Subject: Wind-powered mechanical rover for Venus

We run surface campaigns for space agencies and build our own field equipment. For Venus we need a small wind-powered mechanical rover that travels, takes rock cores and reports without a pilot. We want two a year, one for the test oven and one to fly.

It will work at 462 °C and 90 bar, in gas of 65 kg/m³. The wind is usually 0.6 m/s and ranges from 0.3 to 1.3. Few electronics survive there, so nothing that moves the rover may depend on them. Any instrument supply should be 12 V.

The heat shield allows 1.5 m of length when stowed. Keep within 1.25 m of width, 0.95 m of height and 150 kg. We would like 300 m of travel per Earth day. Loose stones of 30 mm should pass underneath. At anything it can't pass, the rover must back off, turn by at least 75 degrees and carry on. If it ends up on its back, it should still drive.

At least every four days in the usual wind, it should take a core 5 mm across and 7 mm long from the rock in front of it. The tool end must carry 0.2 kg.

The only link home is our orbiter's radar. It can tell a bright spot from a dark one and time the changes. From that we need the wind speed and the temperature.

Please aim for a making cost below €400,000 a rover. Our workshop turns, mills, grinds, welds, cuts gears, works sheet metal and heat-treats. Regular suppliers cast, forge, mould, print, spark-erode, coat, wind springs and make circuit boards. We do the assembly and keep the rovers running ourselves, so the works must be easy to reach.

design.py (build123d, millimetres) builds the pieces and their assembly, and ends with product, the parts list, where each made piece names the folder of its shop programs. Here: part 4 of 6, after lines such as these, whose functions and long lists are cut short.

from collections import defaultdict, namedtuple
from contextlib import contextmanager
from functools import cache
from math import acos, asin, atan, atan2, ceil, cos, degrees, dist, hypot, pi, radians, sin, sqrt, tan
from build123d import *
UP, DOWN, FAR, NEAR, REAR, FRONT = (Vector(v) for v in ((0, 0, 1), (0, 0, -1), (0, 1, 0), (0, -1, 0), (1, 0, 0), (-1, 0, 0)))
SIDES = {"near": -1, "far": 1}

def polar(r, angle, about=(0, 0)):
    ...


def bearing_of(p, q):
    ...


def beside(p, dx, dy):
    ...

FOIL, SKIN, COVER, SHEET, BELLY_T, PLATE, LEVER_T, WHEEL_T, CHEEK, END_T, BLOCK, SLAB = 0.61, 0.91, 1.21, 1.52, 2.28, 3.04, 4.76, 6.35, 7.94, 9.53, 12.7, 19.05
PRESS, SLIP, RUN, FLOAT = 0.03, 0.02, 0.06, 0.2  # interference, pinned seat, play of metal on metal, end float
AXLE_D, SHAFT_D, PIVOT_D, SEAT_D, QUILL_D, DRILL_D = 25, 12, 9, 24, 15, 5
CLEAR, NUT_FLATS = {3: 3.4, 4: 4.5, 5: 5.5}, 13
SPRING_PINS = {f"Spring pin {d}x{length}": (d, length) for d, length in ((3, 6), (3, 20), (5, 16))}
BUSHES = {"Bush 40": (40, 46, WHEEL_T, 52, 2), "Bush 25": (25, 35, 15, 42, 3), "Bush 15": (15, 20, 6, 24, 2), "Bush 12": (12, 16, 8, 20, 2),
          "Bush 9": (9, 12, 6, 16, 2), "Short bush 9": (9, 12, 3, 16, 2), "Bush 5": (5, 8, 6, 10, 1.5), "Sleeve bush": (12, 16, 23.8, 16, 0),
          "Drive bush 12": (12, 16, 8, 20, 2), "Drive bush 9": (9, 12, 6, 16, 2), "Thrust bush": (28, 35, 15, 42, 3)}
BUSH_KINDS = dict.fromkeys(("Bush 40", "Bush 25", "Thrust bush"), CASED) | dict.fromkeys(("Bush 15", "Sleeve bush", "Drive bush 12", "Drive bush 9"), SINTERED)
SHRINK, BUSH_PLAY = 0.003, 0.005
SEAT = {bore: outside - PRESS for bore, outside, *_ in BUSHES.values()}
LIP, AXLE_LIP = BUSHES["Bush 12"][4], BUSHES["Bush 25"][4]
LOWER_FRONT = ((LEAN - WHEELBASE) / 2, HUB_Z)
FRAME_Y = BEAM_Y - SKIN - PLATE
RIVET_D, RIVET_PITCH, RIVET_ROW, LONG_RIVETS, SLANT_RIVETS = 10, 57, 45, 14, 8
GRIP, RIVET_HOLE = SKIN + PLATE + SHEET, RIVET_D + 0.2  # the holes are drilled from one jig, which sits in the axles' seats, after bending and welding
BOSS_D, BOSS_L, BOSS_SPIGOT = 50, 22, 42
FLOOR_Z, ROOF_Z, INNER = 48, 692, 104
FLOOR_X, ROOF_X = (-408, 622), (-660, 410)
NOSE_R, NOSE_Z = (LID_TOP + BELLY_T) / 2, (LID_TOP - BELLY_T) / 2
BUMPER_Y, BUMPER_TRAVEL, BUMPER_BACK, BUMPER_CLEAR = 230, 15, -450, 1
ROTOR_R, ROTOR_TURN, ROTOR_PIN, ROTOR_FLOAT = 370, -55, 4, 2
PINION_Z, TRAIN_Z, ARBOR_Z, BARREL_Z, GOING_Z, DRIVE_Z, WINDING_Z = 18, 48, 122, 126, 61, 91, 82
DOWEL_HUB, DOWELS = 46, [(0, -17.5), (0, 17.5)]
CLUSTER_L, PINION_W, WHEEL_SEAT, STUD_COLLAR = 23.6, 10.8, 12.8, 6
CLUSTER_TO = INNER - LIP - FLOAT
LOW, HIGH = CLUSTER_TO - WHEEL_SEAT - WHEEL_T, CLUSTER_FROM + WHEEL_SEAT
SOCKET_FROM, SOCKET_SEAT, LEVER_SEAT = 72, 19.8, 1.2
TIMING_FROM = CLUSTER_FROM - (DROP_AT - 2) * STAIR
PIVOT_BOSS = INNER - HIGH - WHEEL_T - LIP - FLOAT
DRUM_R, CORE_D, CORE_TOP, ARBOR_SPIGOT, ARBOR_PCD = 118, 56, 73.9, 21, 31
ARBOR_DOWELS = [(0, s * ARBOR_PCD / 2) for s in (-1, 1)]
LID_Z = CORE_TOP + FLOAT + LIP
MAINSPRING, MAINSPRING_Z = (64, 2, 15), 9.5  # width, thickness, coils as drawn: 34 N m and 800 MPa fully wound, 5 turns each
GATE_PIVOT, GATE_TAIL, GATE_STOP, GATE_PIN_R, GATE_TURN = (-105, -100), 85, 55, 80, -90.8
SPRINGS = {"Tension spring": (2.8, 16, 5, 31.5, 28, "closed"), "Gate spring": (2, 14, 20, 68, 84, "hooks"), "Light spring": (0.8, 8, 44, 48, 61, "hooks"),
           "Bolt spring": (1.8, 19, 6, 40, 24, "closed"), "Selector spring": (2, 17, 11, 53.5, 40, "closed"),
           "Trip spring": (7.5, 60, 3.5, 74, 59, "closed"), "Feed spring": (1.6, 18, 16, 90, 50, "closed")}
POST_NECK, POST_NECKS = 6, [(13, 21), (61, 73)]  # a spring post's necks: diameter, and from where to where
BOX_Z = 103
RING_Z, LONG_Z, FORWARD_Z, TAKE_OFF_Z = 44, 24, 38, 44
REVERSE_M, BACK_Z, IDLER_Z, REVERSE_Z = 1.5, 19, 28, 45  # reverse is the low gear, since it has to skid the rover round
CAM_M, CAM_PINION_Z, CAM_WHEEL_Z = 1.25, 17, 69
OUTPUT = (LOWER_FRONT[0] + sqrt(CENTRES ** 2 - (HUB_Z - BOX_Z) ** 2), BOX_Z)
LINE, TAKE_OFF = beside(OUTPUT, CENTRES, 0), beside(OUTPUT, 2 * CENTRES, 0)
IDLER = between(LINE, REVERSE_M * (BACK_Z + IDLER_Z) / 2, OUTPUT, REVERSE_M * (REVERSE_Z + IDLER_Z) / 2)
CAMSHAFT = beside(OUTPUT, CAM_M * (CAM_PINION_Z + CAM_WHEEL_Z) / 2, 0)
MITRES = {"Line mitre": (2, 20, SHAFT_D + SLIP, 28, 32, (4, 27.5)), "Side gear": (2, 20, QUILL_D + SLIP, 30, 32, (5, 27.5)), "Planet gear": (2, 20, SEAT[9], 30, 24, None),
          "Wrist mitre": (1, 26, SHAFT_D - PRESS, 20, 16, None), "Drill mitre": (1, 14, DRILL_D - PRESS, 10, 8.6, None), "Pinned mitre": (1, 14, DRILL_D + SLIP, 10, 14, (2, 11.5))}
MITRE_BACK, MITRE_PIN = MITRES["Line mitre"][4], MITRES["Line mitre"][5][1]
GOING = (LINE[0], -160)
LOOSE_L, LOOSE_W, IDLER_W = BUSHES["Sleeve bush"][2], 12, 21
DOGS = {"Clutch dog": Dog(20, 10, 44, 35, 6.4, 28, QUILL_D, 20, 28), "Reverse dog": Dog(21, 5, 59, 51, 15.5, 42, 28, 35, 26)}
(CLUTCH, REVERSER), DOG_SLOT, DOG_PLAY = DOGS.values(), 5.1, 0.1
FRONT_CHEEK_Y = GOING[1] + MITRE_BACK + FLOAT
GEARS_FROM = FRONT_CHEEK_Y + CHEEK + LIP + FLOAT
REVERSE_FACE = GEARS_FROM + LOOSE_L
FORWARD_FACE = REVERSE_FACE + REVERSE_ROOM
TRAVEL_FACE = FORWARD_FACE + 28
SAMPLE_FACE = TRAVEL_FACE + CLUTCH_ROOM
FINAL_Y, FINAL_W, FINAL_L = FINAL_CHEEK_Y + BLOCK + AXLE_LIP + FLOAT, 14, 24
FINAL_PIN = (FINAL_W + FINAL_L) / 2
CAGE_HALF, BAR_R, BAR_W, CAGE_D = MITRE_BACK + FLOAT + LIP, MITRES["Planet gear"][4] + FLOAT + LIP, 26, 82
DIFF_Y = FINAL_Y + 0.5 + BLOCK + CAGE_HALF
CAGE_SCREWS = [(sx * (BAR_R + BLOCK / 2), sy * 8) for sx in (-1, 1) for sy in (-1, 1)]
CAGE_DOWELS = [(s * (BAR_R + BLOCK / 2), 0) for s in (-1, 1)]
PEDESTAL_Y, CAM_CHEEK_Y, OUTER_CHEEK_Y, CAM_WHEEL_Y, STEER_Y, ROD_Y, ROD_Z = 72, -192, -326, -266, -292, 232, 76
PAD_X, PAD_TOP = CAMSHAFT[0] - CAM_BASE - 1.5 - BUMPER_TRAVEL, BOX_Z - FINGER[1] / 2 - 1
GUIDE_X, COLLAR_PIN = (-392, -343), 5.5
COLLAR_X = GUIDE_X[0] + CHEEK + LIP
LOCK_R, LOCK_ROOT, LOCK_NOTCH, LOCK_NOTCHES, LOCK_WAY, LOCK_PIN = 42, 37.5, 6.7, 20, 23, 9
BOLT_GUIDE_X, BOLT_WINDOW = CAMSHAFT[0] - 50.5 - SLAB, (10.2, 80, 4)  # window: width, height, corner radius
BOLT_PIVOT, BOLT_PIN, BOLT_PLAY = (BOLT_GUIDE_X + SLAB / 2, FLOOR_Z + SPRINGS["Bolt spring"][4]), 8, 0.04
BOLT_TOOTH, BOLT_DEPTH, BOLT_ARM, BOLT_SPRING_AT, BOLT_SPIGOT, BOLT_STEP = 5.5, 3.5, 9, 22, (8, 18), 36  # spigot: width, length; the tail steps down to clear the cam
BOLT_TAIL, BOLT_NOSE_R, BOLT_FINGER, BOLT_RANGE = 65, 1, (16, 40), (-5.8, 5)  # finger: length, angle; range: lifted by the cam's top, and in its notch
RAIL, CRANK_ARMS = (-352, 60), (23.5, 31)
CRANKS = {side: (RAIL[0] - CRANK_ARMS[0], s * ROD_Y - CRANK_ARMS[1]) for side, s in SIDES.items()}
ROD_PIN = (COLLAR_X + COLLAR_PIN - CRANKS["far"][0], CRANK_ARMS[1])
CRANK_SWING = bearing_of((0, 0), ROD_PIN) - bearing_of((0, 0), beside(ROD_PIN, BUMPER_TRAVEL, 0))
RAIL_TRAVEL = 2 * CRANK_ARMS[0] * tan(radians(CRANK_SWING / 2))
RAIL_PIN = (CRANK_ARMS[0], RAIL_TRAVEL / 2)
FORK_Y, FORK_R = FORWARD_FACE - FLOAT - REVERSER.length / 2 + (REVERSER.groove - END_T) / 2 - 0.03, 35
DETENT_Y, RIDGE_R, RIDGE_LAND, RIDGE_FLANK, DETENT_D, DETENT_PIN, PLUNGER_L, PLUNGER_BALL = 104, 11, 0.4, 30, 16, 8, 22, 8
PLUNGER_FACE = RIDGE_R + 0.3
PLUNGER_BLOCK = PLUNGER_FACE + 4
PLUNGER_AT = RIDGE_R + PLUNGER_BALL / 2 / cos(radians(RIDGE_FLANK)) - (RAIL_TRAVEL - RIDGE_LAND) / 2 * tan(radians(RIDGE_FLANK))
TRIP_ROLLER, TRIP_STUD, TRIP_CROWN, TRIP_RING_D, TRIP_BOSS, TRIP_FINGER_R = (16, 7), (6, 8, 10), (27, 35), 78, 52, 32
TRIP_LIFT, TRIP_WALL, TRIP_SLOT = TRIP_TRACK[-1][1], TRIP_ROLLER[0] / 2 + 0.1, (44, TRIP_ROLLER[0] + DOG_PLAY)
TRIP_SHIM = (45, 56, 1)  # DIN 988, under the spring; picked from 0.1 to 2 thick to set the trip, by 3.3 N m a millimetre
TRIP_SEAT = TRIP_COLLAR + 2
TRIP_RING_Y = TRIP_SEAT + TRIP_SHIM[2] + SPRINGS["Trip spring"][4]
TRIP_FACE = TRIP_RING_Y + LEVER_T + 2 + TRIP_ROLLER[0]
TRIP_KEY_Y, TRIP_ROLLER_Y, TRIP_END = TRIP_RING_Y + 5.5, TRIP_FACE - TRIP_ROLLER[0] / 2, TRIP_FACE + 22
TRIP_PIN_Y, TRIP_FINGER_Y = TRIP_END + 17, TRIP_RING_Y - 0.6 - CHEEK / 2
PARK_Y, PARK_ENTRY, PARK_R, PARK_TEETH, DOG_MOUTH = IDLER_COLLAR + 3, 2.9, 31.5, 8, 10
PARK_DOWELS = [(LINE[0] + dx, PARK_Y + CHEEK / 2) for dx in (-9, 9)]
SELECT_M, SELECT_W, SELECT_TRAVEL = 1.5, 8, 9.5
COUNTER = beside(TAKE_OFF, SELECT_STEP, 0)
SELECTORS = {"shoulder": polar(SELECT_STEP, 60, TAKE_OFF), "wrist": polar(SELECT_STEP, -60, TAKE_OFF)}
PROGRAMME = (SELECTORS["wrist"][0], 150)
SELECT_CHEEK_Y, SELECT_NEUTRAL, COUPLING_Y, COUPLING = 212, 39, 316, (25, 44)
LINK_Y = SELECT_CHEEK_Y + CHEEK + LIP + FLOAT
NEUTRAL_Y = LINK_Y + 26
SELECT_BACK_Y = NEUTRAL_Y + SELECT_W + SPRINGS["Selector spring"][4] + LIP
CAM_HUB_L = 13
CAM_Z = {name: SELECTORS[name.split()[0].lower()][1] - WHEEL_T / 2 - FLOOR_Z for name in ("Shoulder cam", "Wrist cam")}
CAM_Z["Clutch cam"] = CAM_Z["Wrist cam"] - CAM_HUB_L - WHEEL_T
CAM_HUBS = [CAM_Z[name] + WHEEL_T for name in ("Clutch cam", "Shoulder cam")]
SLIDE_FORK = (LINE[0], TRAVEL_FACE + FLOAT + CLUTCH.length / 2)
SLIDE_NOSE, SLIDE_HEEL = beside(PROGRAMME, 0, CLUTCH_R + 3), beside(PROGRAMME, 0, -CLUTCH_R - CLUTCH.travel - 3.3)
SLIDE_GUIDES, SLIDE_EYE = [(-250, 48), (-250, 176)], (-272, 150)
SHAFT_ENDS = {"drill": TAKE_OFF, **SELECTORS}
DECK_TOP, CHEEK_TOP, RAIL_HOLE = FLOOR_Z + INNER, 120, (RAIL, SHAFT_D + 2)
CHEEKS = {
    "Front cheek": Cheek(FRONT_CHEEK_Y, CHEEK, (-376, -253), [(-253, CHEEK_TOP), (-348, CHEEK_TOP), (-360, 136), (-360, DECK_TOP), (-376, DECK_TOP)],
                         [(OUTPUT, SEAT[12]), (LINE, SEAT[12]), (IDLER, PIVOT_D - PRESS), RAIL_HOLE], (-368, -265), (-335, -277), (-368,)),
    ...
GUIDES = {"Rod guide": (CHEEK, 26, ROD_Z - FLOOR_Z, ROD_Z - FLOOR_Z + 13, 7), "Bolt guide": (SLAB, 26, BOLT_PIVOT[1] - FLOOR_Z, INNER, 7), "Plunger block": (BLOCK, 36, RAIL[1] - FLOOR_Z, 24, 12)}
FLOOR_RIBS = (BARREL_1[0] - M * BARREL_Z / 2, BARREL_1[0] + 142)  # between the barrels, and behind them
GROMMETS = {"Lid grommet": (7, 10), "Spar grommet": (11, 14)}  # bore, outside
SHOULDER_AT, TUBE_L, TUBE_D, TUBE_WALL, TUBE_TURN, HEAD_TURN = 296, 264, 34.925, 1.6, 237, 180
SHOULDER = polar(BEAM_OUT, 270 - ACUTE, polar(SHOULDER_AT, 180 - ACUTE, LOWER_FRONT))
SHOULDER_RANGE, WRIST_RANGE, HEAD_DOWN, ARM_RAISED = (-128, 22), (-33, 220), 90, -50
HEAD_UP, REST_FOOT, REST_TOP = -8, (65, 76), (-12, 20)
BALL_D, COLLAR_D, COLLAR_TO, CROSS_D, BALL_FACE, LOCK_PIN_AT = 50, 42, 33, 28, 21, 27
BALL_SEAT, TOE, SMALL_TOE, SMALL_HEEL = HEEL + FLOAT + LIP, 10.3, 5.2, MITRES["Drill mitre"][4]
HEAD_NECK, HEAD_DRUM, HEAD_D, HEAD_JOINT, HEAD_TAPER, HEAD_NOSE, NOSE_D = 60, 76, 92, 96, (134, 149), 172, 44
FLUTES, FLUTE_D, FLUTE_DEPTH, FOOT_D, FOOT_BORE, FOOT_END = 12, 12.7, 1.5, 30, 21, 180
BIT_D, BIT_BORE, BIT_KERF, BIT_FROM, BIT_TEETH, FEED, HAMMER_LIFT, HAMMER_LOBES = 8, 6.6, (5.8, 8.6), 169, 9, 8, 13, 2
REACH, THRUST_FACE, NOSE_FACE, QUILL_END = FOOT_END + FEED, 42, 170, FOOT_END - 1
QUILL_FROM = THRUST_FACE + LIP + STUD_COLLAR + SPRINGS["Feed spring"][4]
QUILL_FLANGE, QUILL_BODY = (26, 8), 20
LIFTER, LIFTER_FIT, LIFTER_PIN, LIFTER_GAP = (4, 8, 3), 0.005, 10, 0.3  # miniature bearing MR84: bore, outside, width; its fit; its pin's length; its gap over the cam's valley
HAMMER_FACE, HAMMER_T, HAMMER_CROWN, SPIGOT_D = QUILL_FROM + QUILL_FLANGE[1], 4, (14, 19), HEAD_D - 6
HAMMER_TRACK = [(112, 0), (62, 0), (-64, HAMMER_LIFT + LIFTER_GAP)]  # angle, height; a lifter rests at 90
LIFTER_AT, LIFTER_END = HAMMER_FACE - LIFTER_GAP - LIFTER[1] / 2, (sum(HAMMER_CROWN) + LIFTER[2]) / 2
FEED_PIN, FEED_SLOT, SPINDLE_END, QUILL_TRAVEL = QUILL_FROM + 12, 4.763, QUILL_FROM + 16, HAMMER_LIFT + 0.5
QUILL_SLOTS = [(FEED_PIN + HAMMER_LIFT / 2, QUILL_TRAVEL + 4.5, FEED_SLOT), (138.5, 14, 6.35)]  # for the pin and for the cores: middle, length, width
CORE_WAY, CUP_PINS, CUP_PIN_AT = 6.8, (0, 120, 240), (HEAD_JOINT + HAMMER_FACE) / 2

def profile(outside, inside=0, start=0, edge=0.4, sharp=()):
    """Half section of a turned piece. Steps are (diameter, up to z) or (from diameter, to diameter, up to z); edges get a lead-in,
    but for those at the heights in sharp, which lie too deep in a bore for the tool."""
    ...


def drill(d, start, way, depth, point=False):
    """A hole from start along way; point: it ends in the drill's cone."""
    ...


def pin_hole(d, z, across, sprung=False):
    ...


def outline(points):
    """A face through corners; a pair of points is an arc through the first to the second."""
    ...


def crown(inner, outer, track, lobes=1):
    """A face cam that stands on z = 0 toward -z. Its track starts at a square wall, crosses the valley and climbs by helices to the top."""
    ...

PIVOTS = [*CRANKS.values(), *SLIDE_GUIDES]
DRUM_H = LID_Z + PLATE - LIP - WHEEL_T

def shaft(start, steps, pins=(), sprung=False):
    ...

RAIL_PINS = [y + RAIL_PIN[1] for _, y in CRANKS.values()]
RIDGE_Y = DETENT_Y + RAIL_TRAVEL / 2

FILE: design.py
FLUTE_R, FLUTE_END = (HEAD_DRUM + FLUTE_D) / 2 - FLUTE_DEPTH, HEAD_JOINT - 6


def cup_pin_holes():
    for turn in CUP_PINS:
        drill(3 - PRESS, (*polar(HEAD_D / 2, turn), CUP_PIN_AT), (*polar(-1, turn), 0), HEAD_D / 4)


def make_head_bell():
    with BuildPart() as part:
        revolve(profile([(SHAFT_D, BALL_SEAT), (TUBE_D, COLLAR_TO + 0.5), (40, HEAD_NECK), (HEAD_DRUM - 8, HEAD_DRUM, HEAD_NECK + 4), (HEAD_DRUM, HEAD_JOINT - 3), (HEAD_D, HEAD_JOINT), (SPIGOT_D, HAMMER_FACE)],
                        [(SEAT[5], BALL_SEAT), (SEAT[5], 14, BALL_SEAT + 1.8), (14, THRUST_FACE - 9), (SEAT[12], THRUST_FACE), (24, HEAD_NECK + 6), (HEAD_DRUM - 6, HAMMER_FACE)],
                        start=TOE, sharp=(THRUST_FACE - 9, THRUST_FACE)), Axis.Z)
        for k in range(FLUTES):
            drill(FLUTE_D, (*polar(FLUTE_R, 360 * k / FLUTES), HEAD_NECK), UP, FLUTE_END - HEAD_NECK)
        pin_hole(3, LOCK_PIN_AT, TUBE_D)
        cup_pin_holes()
    return part.part


def make_head_cup():
    """Keeps the cores, in the room in front of the hammer cam."""
    (start, end), bore, room = HEAD_TAPER, SPIGOT_D - 2 * PRESS, SPIGOT_D - 2
    with BuildPart() as part:
        revolve(profile([(HEAD_D, start), (HEAD_D, 64, end), (NOSE_D, HEAD_NOSE), (FOOT_D, FOOT_END)],
                        [(bore, HAMMER_FACE + HAMMER_T), (room, start - 2), (room, 60, end - 3), (QUILL_BODY + 1, NOSE_FACE - 10), (SEAT[12], NOSE_FACE), (FOOT_BORE, FOOT_END)],
                        start=HEAD_JOINT, sharp=(NOSE_FACE - 10,)), Axis.Z)
        cup_pin_holes()
    return part.part


def make_head_rest():
    """Welded under the roof's nose and bed; its foot meets the top flute of the stowed head."""
    wrist, way = polar(TUBE_L, TUBE_TURN + SHOULDER_RANGE[0], SHOULDER), HEAD_TURN + HEAD_UP
    flute = polar(FLUTE_R - sqrt(FLUTE_D ** 2 - PLATE ** 2) / 2, way - 90, beside(wrist, -ROOF_X[0], -ROOF_Z))
    front, rear = degrees(asin(REST_TOP[0] / NOSE_R)), REST_TOP[1]
    on_nose = lambda angle: polar(NOSE_R, 270 + angle, (0, NOSE_Z))
    with BuildPart() as part:
        extrude(outline([*(polar(along, way, flute) for along in REST_FOOT), on_nose(front), (on_nose(front / 2), on_nose(0)), (0, -COVER), (rear, -COVER), (rear, -COVER - PLATE)]), PLATE, dir=UP)
    return part.part


def make_hammer_cam():
    """The quill's flange lands on its face when the bit meets no rock."""
    with BuildPart() as part:
        revolve(profile([(SPIGOT_D, HAMMER_T)], QUILL_BODY + 1), Axis.Z)
        add(crown(*HAMMER_CROWN, HAMMER_TRACK, HAMMER_LOBES))
    return part.part


def make_drill_spindle():
    return shaft(SMALL_TOE, [(DRILL_D, BALL_SEAT + 3), (SHAFT_D, SPINDLE_END)], [(4, FEED_PIN)])


def make_drill_quill():
    """Slides on the spindle, whose pin drives it through the slot. The cores come up its nose and leave by the window."""
    room, flange = SPINDLE_END + QUILL_TRAVEL + 0.5, QUILL_FLANGE[0]
    with BuildPart() as part:
        revolve(profile([(flange, HAMMER_FACE), (QUILL_BODY, NOSE_FACE - 11), (SHAFT_D, QUILL_END)],
                        [(SHAFT_D + 0.04, room), (0, room + 4), (CORE_WAY, BIT_FROM), (BIT_D - PRESS, QUILL_END)], start=QUILL_FROM), Axis.Z)
        with BuildSketch(Plane.YZ):
            for at, length, width in QUILL_SLOTS:
                with Locations((0, at)):
                    SlotOverall(length, width, rotation=90)
        extrude(amount=QUILL_BODY, both=True, mode=Mode.SUBTRACT)
        drill(LIFTER[0] - PRESS, (0, flange / 2, LIFTER_AT), NEAR, flange)
    return part.part


def make_lifter_inner():
    bore, _, width = LIFTER
    with BuildPart() as part:
        revolve(profile([(5.2, 0.8), (6.4, width - 0.8), (5.2, width)], bore - LIFTER_FIT, edge=0.15), Axis.Z)
    return part.part


def make_lifter_outer():
    _, outside, width = LIFTER
    with BuildPart() as part:
        revolve(profile([(outside, width)], [(5.8, 0.75), (6.45, width - 0.75), (5.8, width)], edge=0.15), Axis.Z)
    return part.part


def make_core_bit():
    """Its chisel teeth cut a kerf wider than the tube. The tongue that is lanced in its wall wedges the core off and keeps it."""
    (core, hole), wall = BIT_KERF, BIT_BORE / 2
    with BuildPart() as part:
        revolve(profile([(BIT_D, REACH - 3), (BIT_D, hole, REACH - 2), (hole, REACH)], [(BIT_BORE, REACH - 2), (core, REACH)], start=BIT_FROM, edge=0), Axis.Z)
        with PolarLocations(hole / 2, BIT_TEETH, 180 / BIT_TEETH), Locations((0, 0, REACH)):
            Box(4, 1.7, 1.7, rotation=(45, 0, 0), mode=Mode.SUBTRACT)
        tongue = Plane.XZ * outline([(wall - 0.9, REACH - 7), (wall + 0.2, REACH - 7), (wall + 0.2, REACH - 3), (wall, REACH - 3)])
        extrude(tongue, 0.8, both=True)
        with Locations(*[(wall, y, REACH - 5.2) for y in (-1, 1)]):
            Box(2, 0.4, 4.4, mode=Mode.SUBTRACT)
        with Locations((wall, 0, REACH - 7.2)):
            Box(2, 2.4, 0.4, mode=Mode.SUBTRACT)
    return part.part


# ================================================================ standard parts
def bush(name):
    """The face under the flange is z = 0; the body points to -z."""
    bore, outside, length, flange, lip = BUSHES[name]
    shrink = 0 if name in BUSH_KINDS else SHRINK * outside
    bore = round(bore * (1 + BUSH_PLAY) + shrink + PRESS, 2)
    with BuildPart() as part:
        revolve(profile([(outside + shrink, 0), (flange, lip)] if lip else [(outside + shrink, 0)], bore, start=-length, edge=0.3), Axis.Z)
    return part.part


def grommet(name):
    bore, outside = GROMMETS[name]
    with BuildPart() as part:
        revolve(profile([(outside, 0), (outside + 4, 0.8)], bore, start=-5, edge=0.3), Axis.Z)
    return part.part


def make_lid_grommet():
    return grommet("Lid grommet")


def make_spar_grommet():
    return grommet("Spar grommet")


def spring(name):
    wire, outside, _, _, fitted, _ = SPRINGS[name]
    with BuildPart() as part:
        revolve(profile([(outside, fitted)], outside - 2 * wire, edge=0), Axis.Z)
    return part.part


def make_tension_spring():
    return spring("Tension spring")


def make_gate_spring():
    return spring("Gate spring")


def make_light_spring():
    return spring("Light spring")


def make_bolt_spring():
    return spring("Bolt spring")


def make_selector_spring():
    return spring("Selector spring")


def make_trip_spring():
    return spring("Trip spring")


def make_feed_spring():
    return spring("Feed spring")


def hex_socket(across, top, depth):
    with BuildSketch(Plane.XY.offset(top)) as sketch:
        RegularPolygon(across / 2, 6, major_radius=False)
    extrude(sketch.sketch, -depth, mode=Mode.SUBTRACT)


def rivet_head(d):
    """A round head's radius and height, and a point on its arc."""
    r, h = 0.875 * d, 0.6 * d
    crown = (r * r + h * h) / (2 * h)
    return r, h, (r / 2, h - crown + sqrt(crown ** 2 - r * r / 4))


def make_blind_rivet():
    """Set from outside, where a long beam closes its box. Drawn as set, with the stem's end flush in the head."""
    (r, h, mid), shank = rivet_head(RIVET_D), RIVET_D / 2
    bulb = [(0, -GRIP - 6), (shank, -GRIP - 6), ((shank + 1.6, -GRIP - 3.4), (shank + 2, -GRIP))]
    with BuildPart() as part:
        revolve(outline([*bulb, (shank, -GRIP), (shank, 0), (r, 0), (mid, (0, h))]).rotate(Axis.X, 90), Axis.Z)
        drill(0.6 * RIVET_D, (0, 0, h / 2), DOWN, h + GRIP + 6)
    return part.part


def spring_pin(name):
    """As it sits in its hole."""
    d, length = SPRING_PINS[name]
    with BuildPart() as part:
        revolve(profile([(0.85 * d, d + PRESS, d / 5), (d + PRESS, length - d / 5), (d + PRESS, 0.85 * d, length)], 0.6 * d, edge=0), Axis.Z)
        Box(d, d / 10, length, align=(Align.MIN, Align.CENTER, Align.MIN), mode=Mode.SUBTRACT)
    return part.part

def standard(name):
    kind, size = name.split()
    d, length = [float(v) for v in (size.lstrip("M") + "x0").split("x")[:2]]
    with BuildPart() as part:
        if kind == "ISO2338":
            revolve(profile([(d, length)], edge=d / 10), Axis.Z)
        elif kind == "RIVET":
            r, h, mid = rivet_head(d)
            revolve(outline([(0, -length - h), ((mid[0], -length - mid[1]), (r, -length)), (d / 2, -length), (d / 2, 0), (r, 0), (mid, (0, h))]).rotate(Axis.X, 90), Axis.Z)
        elif kind == "ISO4032":
            with BuildSketch():
                RegularPolygon(NUT_FLATS / 2, 6, major_radius=False)
                Circle(d / 2, mode=Mode.SUBTRACT)
            extrude(amount=0.85 * d)
        elif kind == "ISO7089":
            revolve(profile([(2 * d, d / 5)], 1.05 * d, edge=0), Axis.Z)
        elif kind == "ISO7380":
            head, h = {10: 17.5}.get(d, 1.9 * d), 0.55 * d
            revolve(profile([(head, 0.15 * h), (head, 0.9 * head, 0.4 * h), (0.9 * head, 0.4 * head, h)], edge=0), Axis.Z)
            hex_socket(0.6 * d, h, 0.6 * h)
        elif kind == "ISO4762":
            revolve(profile([({8: 13}.get(d, 1.7 * d), d)], edge=0), Axis.Z)
            hex_socket(round(0.8 * d), d, d / 2)
        if kind in ("ISO7380", "ISO4762"):
            revolve(profile([(0.77 * d, d, 0.12 * d - length), (d, 0)], start=-length, edge=0), Axis.Z)
    return part.part


# ================================================================ putting it together
PLACES, BODY_OF, BENCHES = defaultdict(list), {}, [[]]
JOINS, JOINTS, COUPLES, LOOPS, FOLLOWERS, STOPS, HOOKED = [], [], [], [], [], [], []
Gear = namedtuple("Gear", "copy joint at teeth phase")
HALF_TURN = Rot(180, 0, 0)


def xyz(v):
    return [round(c, 4) for c in Vector(v)]


def point(place, *p):
    return (place * Pos(*p)).position


def axis_of(place, way=UP):
    return point(place, *way) - place.position


def lying(p, z, turn=0, way=UP):
    """On an upright axis through p = (x, y)."""
    return Location(Plane((*p, z), x_dir=(*polar(1, turn), 0), z_dir=way))


def in_xz(p, y=0):
    return Vector(p[0], y, p[1])


def crosswise(p, y, turn=0, way=NEAR):
    """On an axis across the rover through p = (x, z); toward NEAR a sketch's x and y are the rover's x and z."""
    return Location(Plane(in_xz(p, y), x_dir=in_xz(polar(1, turn)), z_dir=way))


def facing(origin, way, x_dir):
    return Location(Plane(origin, x_dir=x_dir, z_dir=way))


def on(place, z, flip=False):
    return place * Pos(0, 0, z) * HALF_TURN if flip else place * Pos(0, 0, z)


def put(piece, places, body=None, to=(), by="press", way=None, travel=60, same_step=False, **words):
    """One step of the order. The copies come from their own +z unless a way is given, and move with what they are joined to."""
    many, to = isinstance(places, list), [to] if isinstance(to, str) else list(to)
    places, names = places if many else [places], []
    for place in places:
        PLACES[piece].append(place)
        names.append(f"{piece}-{len(PLACES[piece])}")
        BODY_OF[names[-1]] = body or (BODY_OF[to[0]] if to else "frame")
        JOINS.extend([names[-1], host, by] for host in to)
    move = {} if {"path", "in_place"} & set(words) else {"from": xyz(way or axis_of(places[0])), "travel": travel}
    if same_step:
        BENCHES[-1][-1]["put"] += names
    else:
        BENCHES[-1].append({"put": list(names), **move, **words})
    return names if many else names[0]


@contextmanager
def bench(name, way=UP, travel=130, **words):
    """What is put inside is built aside, and goes in as one."""
    BENCHES.append([])
    yield
    BENCHES[0].append({"group": name, "steps": BENCHES.pop()})
    BENCHES[-1].append({"put": ["@" + name], **({} if "path" in words else {"from": xyz(way), "travel": travel}), **words})


def bushes(name, host, place, low=None, high=None, travel=None):
    for z, flip in ((low, True), (high, False)):
        if z is not None:
            put(name, on(place, z, flip), to=host, travel=travel or BUSHES[name][2] + 6)


def cross_pin(d, length, place, z, *hosts, start=None, travel=None, onward=(), kind="Pin"):
    """A dowel along the place's x; onward: the moves that take it from there out of the work."""
    seat, travel = place * Pos(-length / 2 if start is None else start, 0, z) * Rot(0, 90, 0), travel or length + 8
    return put(f"{kind} {d}x{length}", seat, to=hosts, travel=travel, **({"path": [xyz(way) for way in (axis_of(seat) * travel, *onward)]} if onward else {}))


def joint(name, place, carrier="frame", axis=UP, kind="hinge", **words):
    JOINTS.append({"name": name, "type": kind, "on": carrier, "moves": name, "at": xyz(place.position), "axis": xyz(axis), **words})
    return name


def phase(mate, at, count):
    """The angle of a tooth that meshes with the mate; of the choices, the nearest to 0."""
    way, pitch = bearing_of(mate.at, at), 360 / count
    return (way + 180 - (0.5 - (way - mate.phase) * mate.teeth / 360) * pitch + pitch / 2) % pitch - pitch / 2


def drives(driver, follower, ratio=None):
    COUPLES.append({"follows": follower.joint, "drive": driver.joint, "ratio": ratio or -driver.teeth / follower.teeth, "between": [follower.copy, driver.copy]})


def couple(driver, follower, ratio, **words):
    COUPLES.append({"follows": BODY_OF[follower], "drive": BODY_OF[driver], **({"ratio": ratio} if ratio else {}), "between": [follower, driver], **words})


def mitre_at(name, apex, way, mate_way, gap=False):
    """A mitre gear with its hub toward way, and a tooth or a gap toward its mate."""
    return facing(apex, way, mate_way) * Rot(0, 0, 180 / MITRES[name][1] * gap)


def pinned(first, second, place, r, z):
    LOOPS.append({"between": [BODY_OF[first], BODY_OF[second]], "at": xyz(point(place, r, 0, z)), "axis": xyz(axis_of(place, REAR))})


def hook(name, first, p, second, q, **words):
    """A coil spring from a peg to a post; p and q are the middles of their necks."""
    way = (Vector(q) - Vector(p)).normalized()
    start = Vector(q) + way * (POST_NECK / 2 - SPRINGS[name][4])
    coil = put(name, Location(Plane(start, z_dir=way)), BODY_OF[first], **(words or {"way": UP}))
    HOOKED.append({"copy": coil, "from": [BODY_OF[first], xyz(start)], "to": [BODY_OF[second], xyz(start + way * SPRINGS[name][4])]})
    return coil


@contextmanager
def on_stud(name, p, low, high, base=FLOOR_Z, **words):
    """A hub between low and high runs on a stud, with a collar wherever it doesn't reach a plate."""
    stud, room = STUD_AT[p], LIP + FLOAT
    if low > room + STUD_COLLAR:
        put("Stud collar", lying(p, base + low - room - STUD_COLLAR), to=stud, travel=130)
    with bench(name):
        yield joint(name, lying(p, base + (low + high) / 2), **words)
    if high < INNER - room - STUD_COLLAR:
        put("Stud collar", lying(p, base + high + room), to=stud, travel=130)


def cluster(name, p, low, flip, pinion_phase, wheel_phase, base=FLOOR_Z, wheel_piece="Train wheel", ratchet=False, longer=0):
    """A pinion with a wheel pressed on it; flipped, the pinion is on top."""
    length = CLUSTER_L + longer
    start, way = base + low + length * flip, DOWN if flip else UP
    with on_stud(name, p, low, low + length, base):
        place = lying(p, start, pinion_phase, way)
        hub = put("Drop pinion" if longer else "Cluster pinion", place, name)
        bushes("Bush 12", hub, place, 0, length)
        seat = on(lying(p, start, wheel_phase, way), WHEEL_SEAT + longer)
        # The ring slips at 5 N m, so a dog or pinion that butts can't strain the programme cams; drawn fast
        host = put("Slip ring", seat, to=hub) if wheel_piece == "Slip wheel" else hub
        rim = put(wheel_piece, on(seat, PLATE, True) if wheel_piece == "Escape wheel" else seat, to=host, way=way)
        if ratchet:
            put("Ratchet", lying(p, start - WHEEL_SEAT - WHEEL_T - PLATE), to=hub, way=way)
    return Gear(hub, name, p, PINION_Z, pinion_phase), Gear(rim, name, p, WINDING_Z if wheel_piece == "Winding wheel" else TRAIN_Z, wheel_phase)


def plain(at, count):
    """A gear that is yet to be put in, with a tooth toward +x."""
    return Gear(None, None, at, count, 0)


@contextmanager
def lever(name, piece, p, low, base=FLOOR_Z, seat=LEVER_SEAT, **words):
    with on_stud(name, p, low, low + CLUSTER_L, base, **words):
        place = lying(p, base + low)
        hub = put("Lever hub", place, name)
        bushes("Bush 12", hub, place, 0, CLUSTER_L)
        yield put(piece, on(place, seat), to=hub)


def bushed_plate(piece, place, thickness, bores):
    """Bores are (place in the sketch, bush, the face that its flange lies on: 0 or 1)."""
    plate = put(piece, place)
    for p, name, face in bores:
        put(name, on(place * Pos(*p), thickness * face, not face), to=plate, travel=30)
    return plate


def pivot_boss(plate, place):
    bushes("Drive bush 9", put("Pivot boss", place, to=plate, by="weld"), place, high=PIVOT_BOSS)


def socket(plate, p, body, mirror):
    """The socket's z runs from its gear toward the square shaft."""
    way, height = (DOWN, lambda z: DECK_TOP + ROOF_Z - z) if mirror else (UP, lambda z: z)
    seat, place = lying(p, height(DECK_TOP), 0, -way), lying(p, height(FLOOR_Z + SOCKET_FROM), ROTOR_TURN, way)
    put("Bearing outer", on(seat, -3), to=put("Socket boss", seat, to=plate, by="weld"), way=way)
    inner = put("Bearing inner", on(seat, -3), body, same_step=True)
    return put("Shaft socket", place, to=inner), place.position.Z, way


STUD_AT, POST_AT, EMPTY_BOSSES = {}, {}, []


def studs(plate, base, places, posts):
    STUD_AT.update(zip(places, put("Stud", [lying(p, base) for p in places], to=plate)))
    POST_AT.update(zip(posts, put("Spring post", [lying(p, base) for p in posts], to=plate)))


# ---------------------------------------------------------------- floor: levers and bumper
def fit_levers():
    for side, p in CRANKS.items():
        place = lying(p, FLOOR_Z + LIP)
        with bench(side + " crank"):
            bushes("Short bush 9", put("Bell crank", place, joint(side + " crank", place, range=[-CRANK_SWING, 0])), place, low=0)
        for body, pin in (("bumper", ROD_PIN), ("rail", RAIL_PIN)):
            LOOPS.append({"between": [side + " crank", body], "type": "slot", "at": xyz(point(place, *pin, PLATE / 2)), "axis": xyz(UP), "along": xyz(pin)})

    floor = FLOOR_Z + FLOAT
    with bench("clutch slide"):
        slide = put("Clutch slide", lying((0, 0), floor), joint("slide", lying(SLIDE_GUIDES[0], floor), axis=FAR, kind="slide", range=[0, CLUTCH.travel]))
        fork, eye, nose = (put(piece, lying(p, floor), to=slide) for piece, p in (("Fork peg", SLIDE_FORK), ("Gate peg", SLIDE_EYE), ("Pin 6x20", SLIDE_NOSE)))
        put("Pin 6x20", lying(SLIDE_HEEL, floor), to=slide)
        dowels = put("Spring pin 5x16", [lying(p, floor) for p in PARK_DOWELS], to=slide)
    guide = put("Pivot pin", [lying(p, FLOOR_Z) for p in PIVOTS])[-1]
    put("Screw M5x8", [lying(p, FLOOR_Z - BELLY_T, way=DOWN) for p in PIVOTS], travel=20)
    STOPS.extend({"joint": "slide", "at": at, "between": [slide, guide]} for at in (0, CLUTCH.travel))
    return fork, eye, nose, dowels


def rod_guide(piece, x, y, z, faces):
    with bench(f"{piece.lower()} {len(PLACES[piece]) + 1}", REAR, 160):
        return bushed_plate(piece, facing((x, y, z), REAR, FAR), GUIDES[piece][0], [((0, 0), "Bush 12", face) for face in faces])


def fit_bumper():
    with bench("push rods", DOWN):
        place = facing((BUMPER_BACK - PLATE, 0, FLOOR_Z + NOSE_Z), REAR, FAR)
        plate = put("Bumper plate", place, joint("bumper", Pos(GUIDE_X[0], ROD_Y, ROD_Z), axis=REAR, kind="slide", range=[0, BUMPER_TRAVEL]))
        places = [facing((0, s * ROD_Y, ROD_Z), REAR, DOWN) for s in SIDES.values()]
        rods = put("Push rod", places, to=plate, by="weld")
        for rod, place in zip(rods, places):
            rod_guide("Rod guide", GUIDE_X[0], place.position.Y, ROD_Z, [1])
            collar = put("Rod collar", on(place, COLLAR_X), "bumper", travel=160)
            cross_pin(5, 35, place, COLLAR_X + COLLAR_PIN, collar, rod, start=-9)
            rod_guide("Rod guide", GUIDE_X[1], place.position.Y, ROD_Z, [0])
        last = len(PLACES["Bush 12"])
        STOPS.extend({"joint": "bumper", "at": at, "between": [collar, f"Bush 12-{n}"]} for at, n in ((0, last - 1), (BUMPER_TRAVEL, last)))
        put("Reset pad", facing((PAD_X - CHEEK, -ROD_Y, ROD_Z), REAR, FAR), to=rods[0])
    return plate


# ---------------------------------------------------------------- floor: gearbox
def gearbox_cheek(name, bores, y=None, way=NEAR, **words):
    c = CHEEKS[name]
    with bench(f"{name.lower()} {len(PLACES[name]) + 1}", way, 200, **words):
        return bushed_plate(name, crosswise((0, 0), (y or c.y) + c.t), c.t, bores)


def loose_wheel(piece, body, p, y, way, count, turn, length=LOOSE_L, way_in=None):
    place = crosswise(p, y, turn, way)
    with bench(body, way_in or way, 220):
        gear = put(piece, place, joint(body, on(place, LOOSE_L / 2), axis=NEAR))
        put("Sleeve bush", on(place, 0, True), to=gear)
        if length > 2 * LOOSE_L:
            put("Sleeve bush", on(place, length), to=gear)
    return Gear(gear, body, p, count, turn)


def fit_dog(piece, name, shaft, p, face, turn, way):
    """Drawn home against one face; it slides along way."""
    dog, carrier = DOGS[piece], BODY_OF[shaft]
    place = on(crosswise(p, face, turn, way), FLOAT + dog.length / 2)
    cross_pin(5, dog.pin, place, dog.travel / 2, shaft, put(piece.replace("dog", "sleeve"), on(place, dog.travel / 2), carrier, travel=200))
    with bench(name, way, 200):
        body = put(piece, place, joint(name, place, carrier, way, "slide", range=[0, dog.travel]))
        dowels = put(f"Pin 5x{dog.dowel}", [place * Pos(*polar(dog.pcd / 2, 90 + 120 * k), -dog.dowel / 2) for k in range(3)], to=body)
    return body, dowels[0]


def fit_rail():
    """The rail is slid in last, under the far push rod, through all that it carries."""
    place = crosswise(RAIL, 0, -90, FAR)
    fork = put("Shift fork", crosswise(RAIL, FORK_Y + END_T / 2), joint("rail", on(place, PEDESTAL_Y), axis=NEAR, kind="slide", range=[0, RAIL_TRAVEL]), way=in_xz(RAIL) - in_xz(OUTPUT))
    gearbox_cheek("Axle pedestal", [(LOWER_FRONT, "Bush 25", 0), (RAIL, "Bush 12", 0)], way=UP)
    ring = put("Detent ring", on(place, RIDGE_Y), "rail", way=UP)
    finger = put("Trip finger", crosswise(RAIL, TRIP_FINGER_Y + CHEEK / 2), "rail", way=UP)
    rail = put("Shift rail", place, "rail", travel=530)
    cross_pin(5, 20, crosswise(RAIL, 0, 180, FAR), FORK_Y, fork, rail)
    cross_pin(4, 16, place, RIDGE_Y + DETENT_PIN, ring, rail)
    cross_pin(4, 16, crosswise(RAIL, 0, 0, FAR), TRIP_FINGER_Y, finger, rail)
    for y in RAIL_PINS:
        cross_pin(5, 16, place, y, rail, start=-SHAFT_D / 2)
    return fork, ring


def fit_detent(ring):
    for name, way in (("rear detent", REAR), ("front detent", FRONT)):
        place = facing(in_xz(RAIL, DETENT_Y), way, UP.cross(way))
        put("Plunger block", on(place, PLUNGER_BLOCK), path=[xyz(FAR * 4), xyz(UP * 130)])
        put("Plunger body", on(place, PLUNGER_FACE), travel=25)
        centre = on(place, PLUNGER_AT)
        ball = put("Plunger ball", centre, joint(name, centre, axis=way, kind="slide", range=[0, RIDGE_R + PLUNGER_BALL / 2 - PLUNGER_AT]), same_step=True)
        FOLLOWERS.append({"joint": name, "between": [ball, ring], "toward": -1})


def in_step(turn, count, wanted):
    """Of a gear's teeth, the one that brings the dog's pins and the holes most nearly in line."""
    return min((turn + 360 * k / count for k in range(count)), key=lambda a: abs((a - wanted + 30) % 60 - 30))


def gearbox_turns():
    """The angles of a tooth on the output shaft's gears and on the long pinion."""
    turn = phase(plain(LOWER_FRONT, RING_Z), OUTPUT, PINION_Z)
    return turn, phase(Gear(None, None, OUTPUT, FORWARD_Z, turn), LINE, LONG_Z)


def fit_bolt():
    with bench("steering bolt"):
        place, seat = crosswise(BOLT_PIVOT, STEER_Y + END_T / 2), lying((BOLT_PIVOT[0] + BOLT_SPRING_AT, STEER_Y), FLOOR_Z)
        stand = facing((BOLT_GUIDE_X, STEER_Y, BOLT_PIVOT[1]), REAR, FAR)
        block = put("Bolt guide", stand)
        bolt = put("Lock bolt", place, joint("bolt", on(place, END_T / 2), axis=NEAR, range=list(BOLT_RANGE)), way=REAR)
        cross_pin(BOLT_PIN, 30, stand, SLAB / 2, block)
        HOOKED.append({"copy": put("Bolt spring", seat, way=DOWN), "from": ["frame", xyz(seat.position)], "to": ["bolt", xyz(point(seat, 0, 0, SPRINGS["Bolt spring"][4]))]})
    return bolt


def fit_gearbox(clutch_fork, park_dowels):
    bolt = fit_bolt()
    with bench("going shaft"):
        place = lying(GOING, FLOOR_Z, 180 / MITRES["Line mitre"][1])
        going = put("Going shaft", place, joint("going", on(place, INNER / 2)))
        lower = put("Line mitre", on(place, BOX_Z - FLOOR_Z, True), "going")
        cross_pin(4, 28, place, BOX_Z - FLOOR_Z - MITRE_PIN, lower, going)

    turn, long_turn = gearbox_turns()
    line_turn = in_step(0, MITRES["Line mitre"][1], long_turn)
    with bench("gearbox"):
        with bench("output shaft"):
            place = crosswise(OUTPUT, 0, turn, FAR)
            output = put("Output shaft", place, joint("output", on(place, FRONT_CHEEK_Y), axis=NEAR))
            reverser, dowel = fit_dog("Reverse dog", "reverser", output, OUTPUT, FORWARD_FACE, turn, NEAR)
            forward = loose_wheel("Forward wheel", "forward wheel", OUTPUT, FORWARD_FACE, FAR, FORWARD_Z, turn)
            gearbox_cheek("Final cheek", [(LOWER_FRONT, "Bush 25", 0), (OUTPUT, "Drive bush 12", 1)], way=FAR)
            final = put("Pinned pinion", on(place, FINAL_Y), "output")
            cross_pin(4, 24, place, FINAL_Y + FINAL_PIN, final, output)
        with bench("line shaft", REAR, 60):
            place = crosswise(LINE, 0, line_turn, FAR)
            line = put("Line shaft", place, joint("line", on(place, FRONT_CHEEK_Y), axis=NEAR))
            clutch, clutch_dowel = fit_dog("Clutch dog", "clutch", line, LINE, TRAVEL_FACE, line_turn, FAR)
            long = loose_wheel("Long pinion", "long pinion", LINE, TRAVEL_FACE, NEAR, LONG_Z, long_turn, TRAVEL_FACE - GEARS_FROM)
            take_off = loose_wheel("Take-off wheel", "take-off wheel", LINE, SAMPLE_FACE, FAR, TAKE_OFF_Z, line_turn)
        put("Park ring", crosswise((0, 0), PARK_Y + CHEEK), to=park_dowels, travel=80)
        back = long._replace(teeth=BACK_Z)
        idler_turn = phase(back, IDLER, IDLER_Z)
        back_turn = in_step(phase(Gear(None, None, IDLER, IDLER_Z, idler_turn), OUTPUT, REVERSE_Z), REVERSE_Z, turn)
        reverse = loose_wheel("Reverse wheel", "reverse wheel", OUTPUT, REVERSE_FACE, NEAR, REVERSE_Z, back_turn)
        with bench("front cheek", NEAR, 160):
            front = bushed_plate("Front cheek", crosswise((0, 0), FRONT_CHEEK_Y + CHEEK), CHEEK, [(OUTPUT, "Drive bush 12", 0), (LINE, "Drive bush 12", 0)])
            idler = loose_wheel("Reverse idler", "idler", IDLER, REVERSE_FACE, NEAR, IDLER_Z, idler_turn, way_in=FAR)
            put("Idler stud", crosswise(IDLER, FRONT_CHEEK_Y + CHEEK, 0, FAR), to=front)
        upper = put("Line mitre", crosswise(LINE, GOING[1], line_turn, FAR), "line", way=NEAR)
        cross_pin(4, 28, crosswise(LINE, 0, line_turn, FAR), GOING[1] + MITRE_PIN, upper, line)
        gearbox_cheek("Back cheek", [(OUTPUT, "Drive bush 9", 1), (LINE, "Drive bush 12", 1), (TAKE_OFF, "Bush 9", 1)], way=FAR)
        gearbox_cheek("Cam cheek", [(OUTPUT, "Bush 12", 0), (CAMSHAFT, "Bush 9", 1), (RAIL, "Bush 12", 0)])
        bumper = fit_bumper()
        fork, ridge = fit_rail()
        cam_pinion = Gear(put("Cam pinion", crosswise(OUTPUT, CAM_WHEEL_Y + 10), to=output), "output", OUTPUT, CAM_PINION_Z, 0)
        with bench("camshaft", NEAR, 60):
            place = crosswise(CAMSHAFT, 0, 90, FAR)
            camshaft = put("Camshaft", place, joint("cams", on(place, CAM_WHEEL_Y), axis=NEAR))
            cross_pin(3, 20, place, -ROD_Y, put("Reset cam", crosswise(CAMSHAFT, CHEEK / 2 - ROD_Y, 180), "cams", way=FAR), camshaft, kind="Spring pin")
            cam_turn = phase(cam_pinion, CAMSHAFT, CAM_WHEEL_Z)
            with bench("cam wheel", NEAR, 90):
                cam_wheel = put("Cam wheel", crosswise(CAMSHAFT, CAM_WHEEL_Y, cam_turn, FAR), joint("cam wheel", on(place, CAM_WHEEL_Y + 5), axis=NEAR))
                put("Freewheel outer", on(place, CAM_WHEEL_Y), to=put("Cam slip ring", on(place, CAM_WHEEL_Y), to=cam_wheel))  # slips at 8 N m; drawn fast
                put("Freewheel inner", on(place, CAM_WHEEL_Y), to=camshaft, same_step=True)
            steering = put("Steering cam", crosswise(CAMSHAFT, STEER_Y + CHEEK / 2), "cams")
            cross_pin(3, 20, place, STEER_Y, steering, camshaft, travel=40, kind="Spring pin")
        gearbox_cheek("Outer cheek", [(CAMSHAFT, "Bush 9", 0)])

    fit_detent(ridge)
    with bench("lock wheel", path=[[-4, 0, 0], [0, 0, 130]]):
        place = crosswise(LOWER_FRONT, STEER_Y - END_T / 2, 90)
        hub, seat = put("Lock hub", place, "near track"), on(place, -END_T)
        put("Pin 5x20", [seat * Pos(*p) for p in DOWELS], to=[hub, put("Lock wheel", seat, "near track", way=FAR)], way=FAR)

    FOLLOWERS.extend([{"joint": "bolt", "between": [bolt, steering], "toward": 1}, {"joint": "reverser", "between": [reverser, fork], "pushed": True},
                      {"joint": "clutch", "between": [clutch, clutch_fork], "pushed": True}])
    final = Gear(final, "output", OUTPUT, PINION_Z, turn)
    drives(forward, Gear(dowel, "output", OUTPUT, 1, 0), 1)
    for pair in ((long, forward), (back, idler), (idler, reverse), (cam_pinion, Gear(cam_wheel, "cam wheel", CAMSHAFT, CAM_WHEEL_Z, cam_turn))):
        drives(*pair)
    drives(Gear(clutch_dowel, "line", LINE, 1, 0), long, 1)
    couple(lower, upper, -1)
    return going, final, take_off, bumper


def cam_stack(shaft, z, cams):
    """A hub with the cams that are dowelled to it."""
    place, low = lying(PROGRAMME, FLOOR_Z + z, 90), min(CAM_Z[name] for name in cams)
    with bench(cams[0].lower() + " stack"):
        hub = put("Cam hub", place, "programme")
        copies = [put(name, on(place, CAM_Z[name] - z), "programme", way=UP if CAM_Z[name] > z else DOWN) for name in cams]
        put(f"Pin 5x{16 if len(cams) == 1 else 24}", [place * Pos(*p, low - z + 0.5) for p in DOWELS], to=[hub, *copies])
    cross_pin(4, 40, place * Rot(0, 0, 180), CAM_HUB_L / 2, hub, shaft)
    return copies


def fit_programme(nose):
    with bench("programme shaft"):
        place = lying(PROGRAMME, FLOOR_Z, 90)
        shaft = put("Programme shaft", place, joint("programme", on(place, INNER / 2)))
        cam, _ = cam_stack(shaft, CAM_HUBS[0], ["Clutch cam", "Wrist cam"])
        wheel = put("Programme wheel", lying(PROGRAMME, FLOOR_Z + TIMING_FROM - 1.2), to=shaft, travel=130)  # it passes under the take-off shaft
    FOLLOWERS.append({"joint": "slide", "between": [nose, cam], "toward": -1})
    return shaft, Gear(wheel, "programme", PROGRAMME, TRAIN_Z, 0)


def fit_selectors(take_off):
    bores = [(p, "Bush 9") for p in (TAKE_OFF, COUNTER, *SELECTORS.values())]
    link, tips = plain(TAKE_OFF, PINION_Z), {}
    with bench("selectors", path=[[0, 40, 0], [0, 0, 130]]):
        bushed_plate("Selector cheek", crosswise((0, 0), SELECT_CHEEK_Y + CHEEK), CHEEK, [(*b, 0) for b in bores])
        feeds = []
        for name, piece, p, turn, y in (("take-off", "Take-off shaft", TAKE_OFF, 0, NEUTRAL_Y + SELECT_TRAVEL),
                                        ("counter", "Counter shaft", COUNTER, phase(link, COUNTER, PINION_Z), NEUTRAL_Y - SELECT_TRAVEL)):
            with bench(name + " shaft", FAR, 260):
                place = crosswise(p, 0, turn, FAR)
                shaft = put(piece, place, joint(name, on(place, SELECT_CHEEK_Y), axis=NEAR))
                feeds.append((shaft, Gear(put("Selector pinion", [on(place, LINK_Y), on(place, y)], to=shaft, travel=130)[0], name, p, PINION_Z, turn)))
        put("Collar", crosswise(COUNTER, SELECT_CHEEK_Y - FLOAT), to=feeds[1][0])
        for name, p in SELECTORS.items():
            body, place = name + " selector", crosswise(p, 0, phase(link, p, PINION_Z), FAR)
            with bench(body, FAR, 130):
                joint(body, on(place, SELECT_CHEEK_Y), axis=FAR, kind="turn-slide", range={"slide": [-SELECT_TRAVEL, SELECT_TRAVEL]})
                tips[name] = put("Selector spindle", place, body)
                put("Selector pinion", on(place, NEUTRAL_Y), to=tips[name], travel=130)
            HOOKED.append({"copy": put("Selector spring", on(place, NEUTRAL_Y + SELECT_W), travel=130), "from": [body, xyz(point(place, 0, 0, NEUTRAL_Y + SELECT_W))],
                           "to": ["frame", xyz(point(place, 0, 0, SELECT_BACK_Y - LIP))]})
        gearbox_cheek("Selector cheek", [(*b, 1) for b in bores], SELECT_BACK_Y, FAR)
    # Set to 0.7 N m for the wrist, 1.9 for the drill and 1.7 for the shoulder, they slip when the arm meets a stop or the rock; drawn fast
    for name, shaft in (("wrist", tips["wrist"]), ("drill", feeds[0][0]), ("shoulder", tips["shoulder"])):
        put("Slip coupling", crosswise(SHAFT_ENDS[name], COUPLING_Y, 0, FAR), to=shaft, by="clamp", path=[[0, 14, 0], [0, 0, 130]])
    turn = phase(take_off, TAKE_OFF, PINION_Z)
    pinion = put("Take-off pinion", crosswise(TAKE_OFF, SAMPLE_FACE, turn, FAR), to=feeds[0][0], path=[[0, -30, 0], [0, 0, 130]])
    drives(take_off, Gear(pinion, "take-off", TAKE_OFF, PINION_Z, turn))
    drives(feeds[0][1], feeds[1][1])
    FOLLOWERS.extend({"joint": name + " selector.slide", "between": [tips[name], name.capitalize() + " cam-1"], "toward": -1} for name in SELECTORS)

def fit_differential(final):
    apex, centre = in_xz(LOWER_FRONT, DIFF_Y), crosswise(LOWER_FRONT, DIFF_Y)
    with bench("differential", path=[[-6, 0, 0], [0, 0, 130]]):
        joint("drive", centre, axis=NEAR)
        pin = put("Cross pin", facing(apex, REAR, FAR), "drive")
        planets, bars, gears = [], [], {}
        for name, way in (("rear planet", REAR), ("front planet", FRONT)):
            with bench(name, way, 60):
                place = mitre_at("Planet gear", apex, way, FAR, True)
                planets.append(put("Planet gear", place, joint(name, on(place, MITRES["Planet gear"][4] - 3), "drive", way)))
                bushes("Drive bush 9", planets[-1], place, high=MITRES["Planet gear"][4])
            bars.append(put("Cage bar", facing(apex + way * BAR_R, way, FAR), to=pin))
        for (side, s), piece, t in zip(SIDES.items(), ("Ring gear", "Cage end"), (BLOCK, END_T)):
            place = crosswise(LOWER_FRONT, DIFF_Y, 90, FAR * s)
            gears[side] = put("Side gear", place, joint(side + " side gear", on(place, MITRE_PIN), "drive", FAR * s))
            place = crosswise(LOWER_FRONT, DIFF_Y + s * CAGE_HALF, 0, FAR * s)
            with bench(piece.lower(), FAR * s, 60):
                plate = put(piece, place, "drive")
                bushes("Bush 15", plate, place, low=0)
            for p, bar in zip(CAGE_DOWELS, bars[::-1]):
                put("Pin 6x20", place * Pos(*p, END_T - 20), to=[plate, bar])
            put("Screw M5x25", [place * Pos(*p, t) for p in CAGE_SCREWS], "drive")
    drives(final, Gear("Ring gear-1", "drive", LOWER_FRONT, RING_Z, 0))
    for planet in planets:
        couple(gears["near"], planet, -1)
    couple(planets[0], gears["far"], -1)

    shafts = {}
    for side, s in SIDES.items():
        place = crosswise(LOWER_FRONT, 0, 90, FAR * s)
        body = joint(side + " track", on(place, FRAME_Y - BOSS_L + 6), axis=NEAR)
        inner, hub, y = (None, "Lock hub-1", END_T / 2 - STEER_Y + LOCK_PIN) if side == "near" else (*fit_trip(place, body), TRIP_PIN_Y)
        shafts[side] = put(side.capitalize() + " half shaft", place, body, travel=600)
        cross_pin(8, 40 if side == "near" else 30, place, y, hub, shafts[side])
        cross_pin(5, 28, place, s * DIFF_Y + MITRE_PIN, inner or shafts[side])
        pinned(inner or shafts[side], gears[side], place, 11, s * DIFF_Y + MITRE_PIN)
    return shafts


def trip_roller(name, arm, host):
    roller = put("Trip roller", on(arm, FLOAT), joint(name, on(arm, FLOAT + TRIP_ROLLER[1] / 2), BODY_OF[host], axis_of(arm)))
    put("Trip stud", arm, to=host, travel=30)
    return roller


def fit_trip(place, body):
    with bench("trip shaft", path=[[0, 53, 0], [0, 0, 130]]):
        shaft = put("Trip shaft", place, body)
        put("Trip shim", on(place, TRIP_SEAT), body, travel=120)
        for name, turn in (("first key roller", -90), ("second key roller", 90)):
            trip_roller(name, on(on(place, TRIP_KEY_Y) * Rot(0, turn, 0), AXLE_D / 2), shaft)
        foot = on(place, TRIP_SEAT + TRIP_SHIM[2])
        coil = put("Trip spring", foot, body, travel=120)
    slid_on = lambda y: {"path": [xyz(FAR * (TRIP_END + 1 - y)), xyz(UP * 130)]}
    seat = on(place, TRIP_RING_Y)
    with bench("trip ring", **slid_on(TRIP_RING_Y)):
        ring = put("Trip ring", seat, joint("trip", seat, body, NEAR, "slide", range=[0, TRIP_LIFT]))
        for name, turn in (("first roller", -90), ("second roller", 90)):
            roller = trip_roller(name, on(on(place, TRIP_ROLLER_Y) * Rot(turn, 0, 0), TRIP_BOSS / 2), ring)
    hub = put("Trip hub", on(place, TRIP_FACE), body, **slid_on(TRIP_FACE - TRIP_LIFT))
    put("Washer M10", on(place, TRIP_END), body)
    put("Screw M10x16", on(place, TRIP_END + 2), body)
    HOOKED.append({"copy": coil, "from": [body, xyz(foot.position)], "to": ["trip", xyz(seat.position)]})
    FOLLOWERS.append({"joint": "trip", "between": [roller, hub], "toward": -1})
    return shaft, hub


# ---------------------------------------------------------------- floor: springs and trains
def barrel(n, p, turn, arbor_turn):
    name, arbor_name = f"barrel {n}", f"arbor {n}"
    place, arbor_place = lying(p, FLOOR_Z + LIP, turn), lying(p, FLOOR_Z, arbor_turn)
    with bench(name, path=[[6 if p[0] > FLOOR_RIBS[0] else -6, 0, 0], [0, 0, 130]]):
        wheel = put("Barrel wheel", place, joint(name, place))
        drum = put("Barrel drum", facing((*p, FLOOR_Z + LIP + WHEEL_T + DRUM_H / 2), REAR, UP), to=wheel, by="weld", way=UP)
        bushes("Bush 40", wheel, place, low=0)
        with bench(arbor_name):
            arbor = put("Arbor", arbor_place, joint(arbor_name, on(arbor_place, INNER / 2)))
            bushes("Bush 12", arbor, arbor_place, LIP, CLUSTER_TO)
            cross_pin(8, 20, arbor_place, MAINSPRING_Z + MAINSPRING[0] / 2, arbor, start=CORE_D / 2 + 2 * MAINSPRING[1] - 20)
        seat = on(arbor_place, MAINSPRING_Z)
        HOOKED.append({"copy": put("Mainspring", seat, name, in_place="wound"), "from": [arbor_name, xyz(point(seat, CORE_D / 2 + 1, 0, MAINSPRING[0] / 2))],
                       "to": [name, xyz(point(seat, 1 - DRUM_R + SHEET, 0, MAINSPRING[0] / 2))]})
        with bench(f"barrel lid {n}"):
            place = lying(p, FLOOR_Z + LID_Z, 45)
            bushes("Bush 40", put("Barrel lid", place, to=drum, by="weld"), place, low=0)
    put("Barrel stud", lying(p, FLOOR_Z), to="Belly-1", travel=130)
    return Gear(wheel, name, p, BARREL_Z, turn)


def arbor_wheel(n, p, turn):
    place, body = lying(p, FLOOR_Z + HIGH, turn), f"arbor {n}"
    with bench(f"arbor wheel {n}"):
        wheel = put("Arbor wheel", place, body)
        pin = n == 2 and put("Pin 10x18", place * Pos(GATE_PIN_R, 0, WHEEL_T - 18), to=wheel, way=DOWN)
    put("Pin 5x16", [place * Pos(*p, WHEEL_T - 16) for p in ARBOR_DOWELS], to=f"Arbor-{n}")
    put("Screw M5x16", [place * Pos(*polar(ARBOR_PCD / 2, 45 + 90 * k), WHEEL_T) for k in range(4)], body)
    return Gear(wheel, body, p, ARBOR_Z, turn), pin
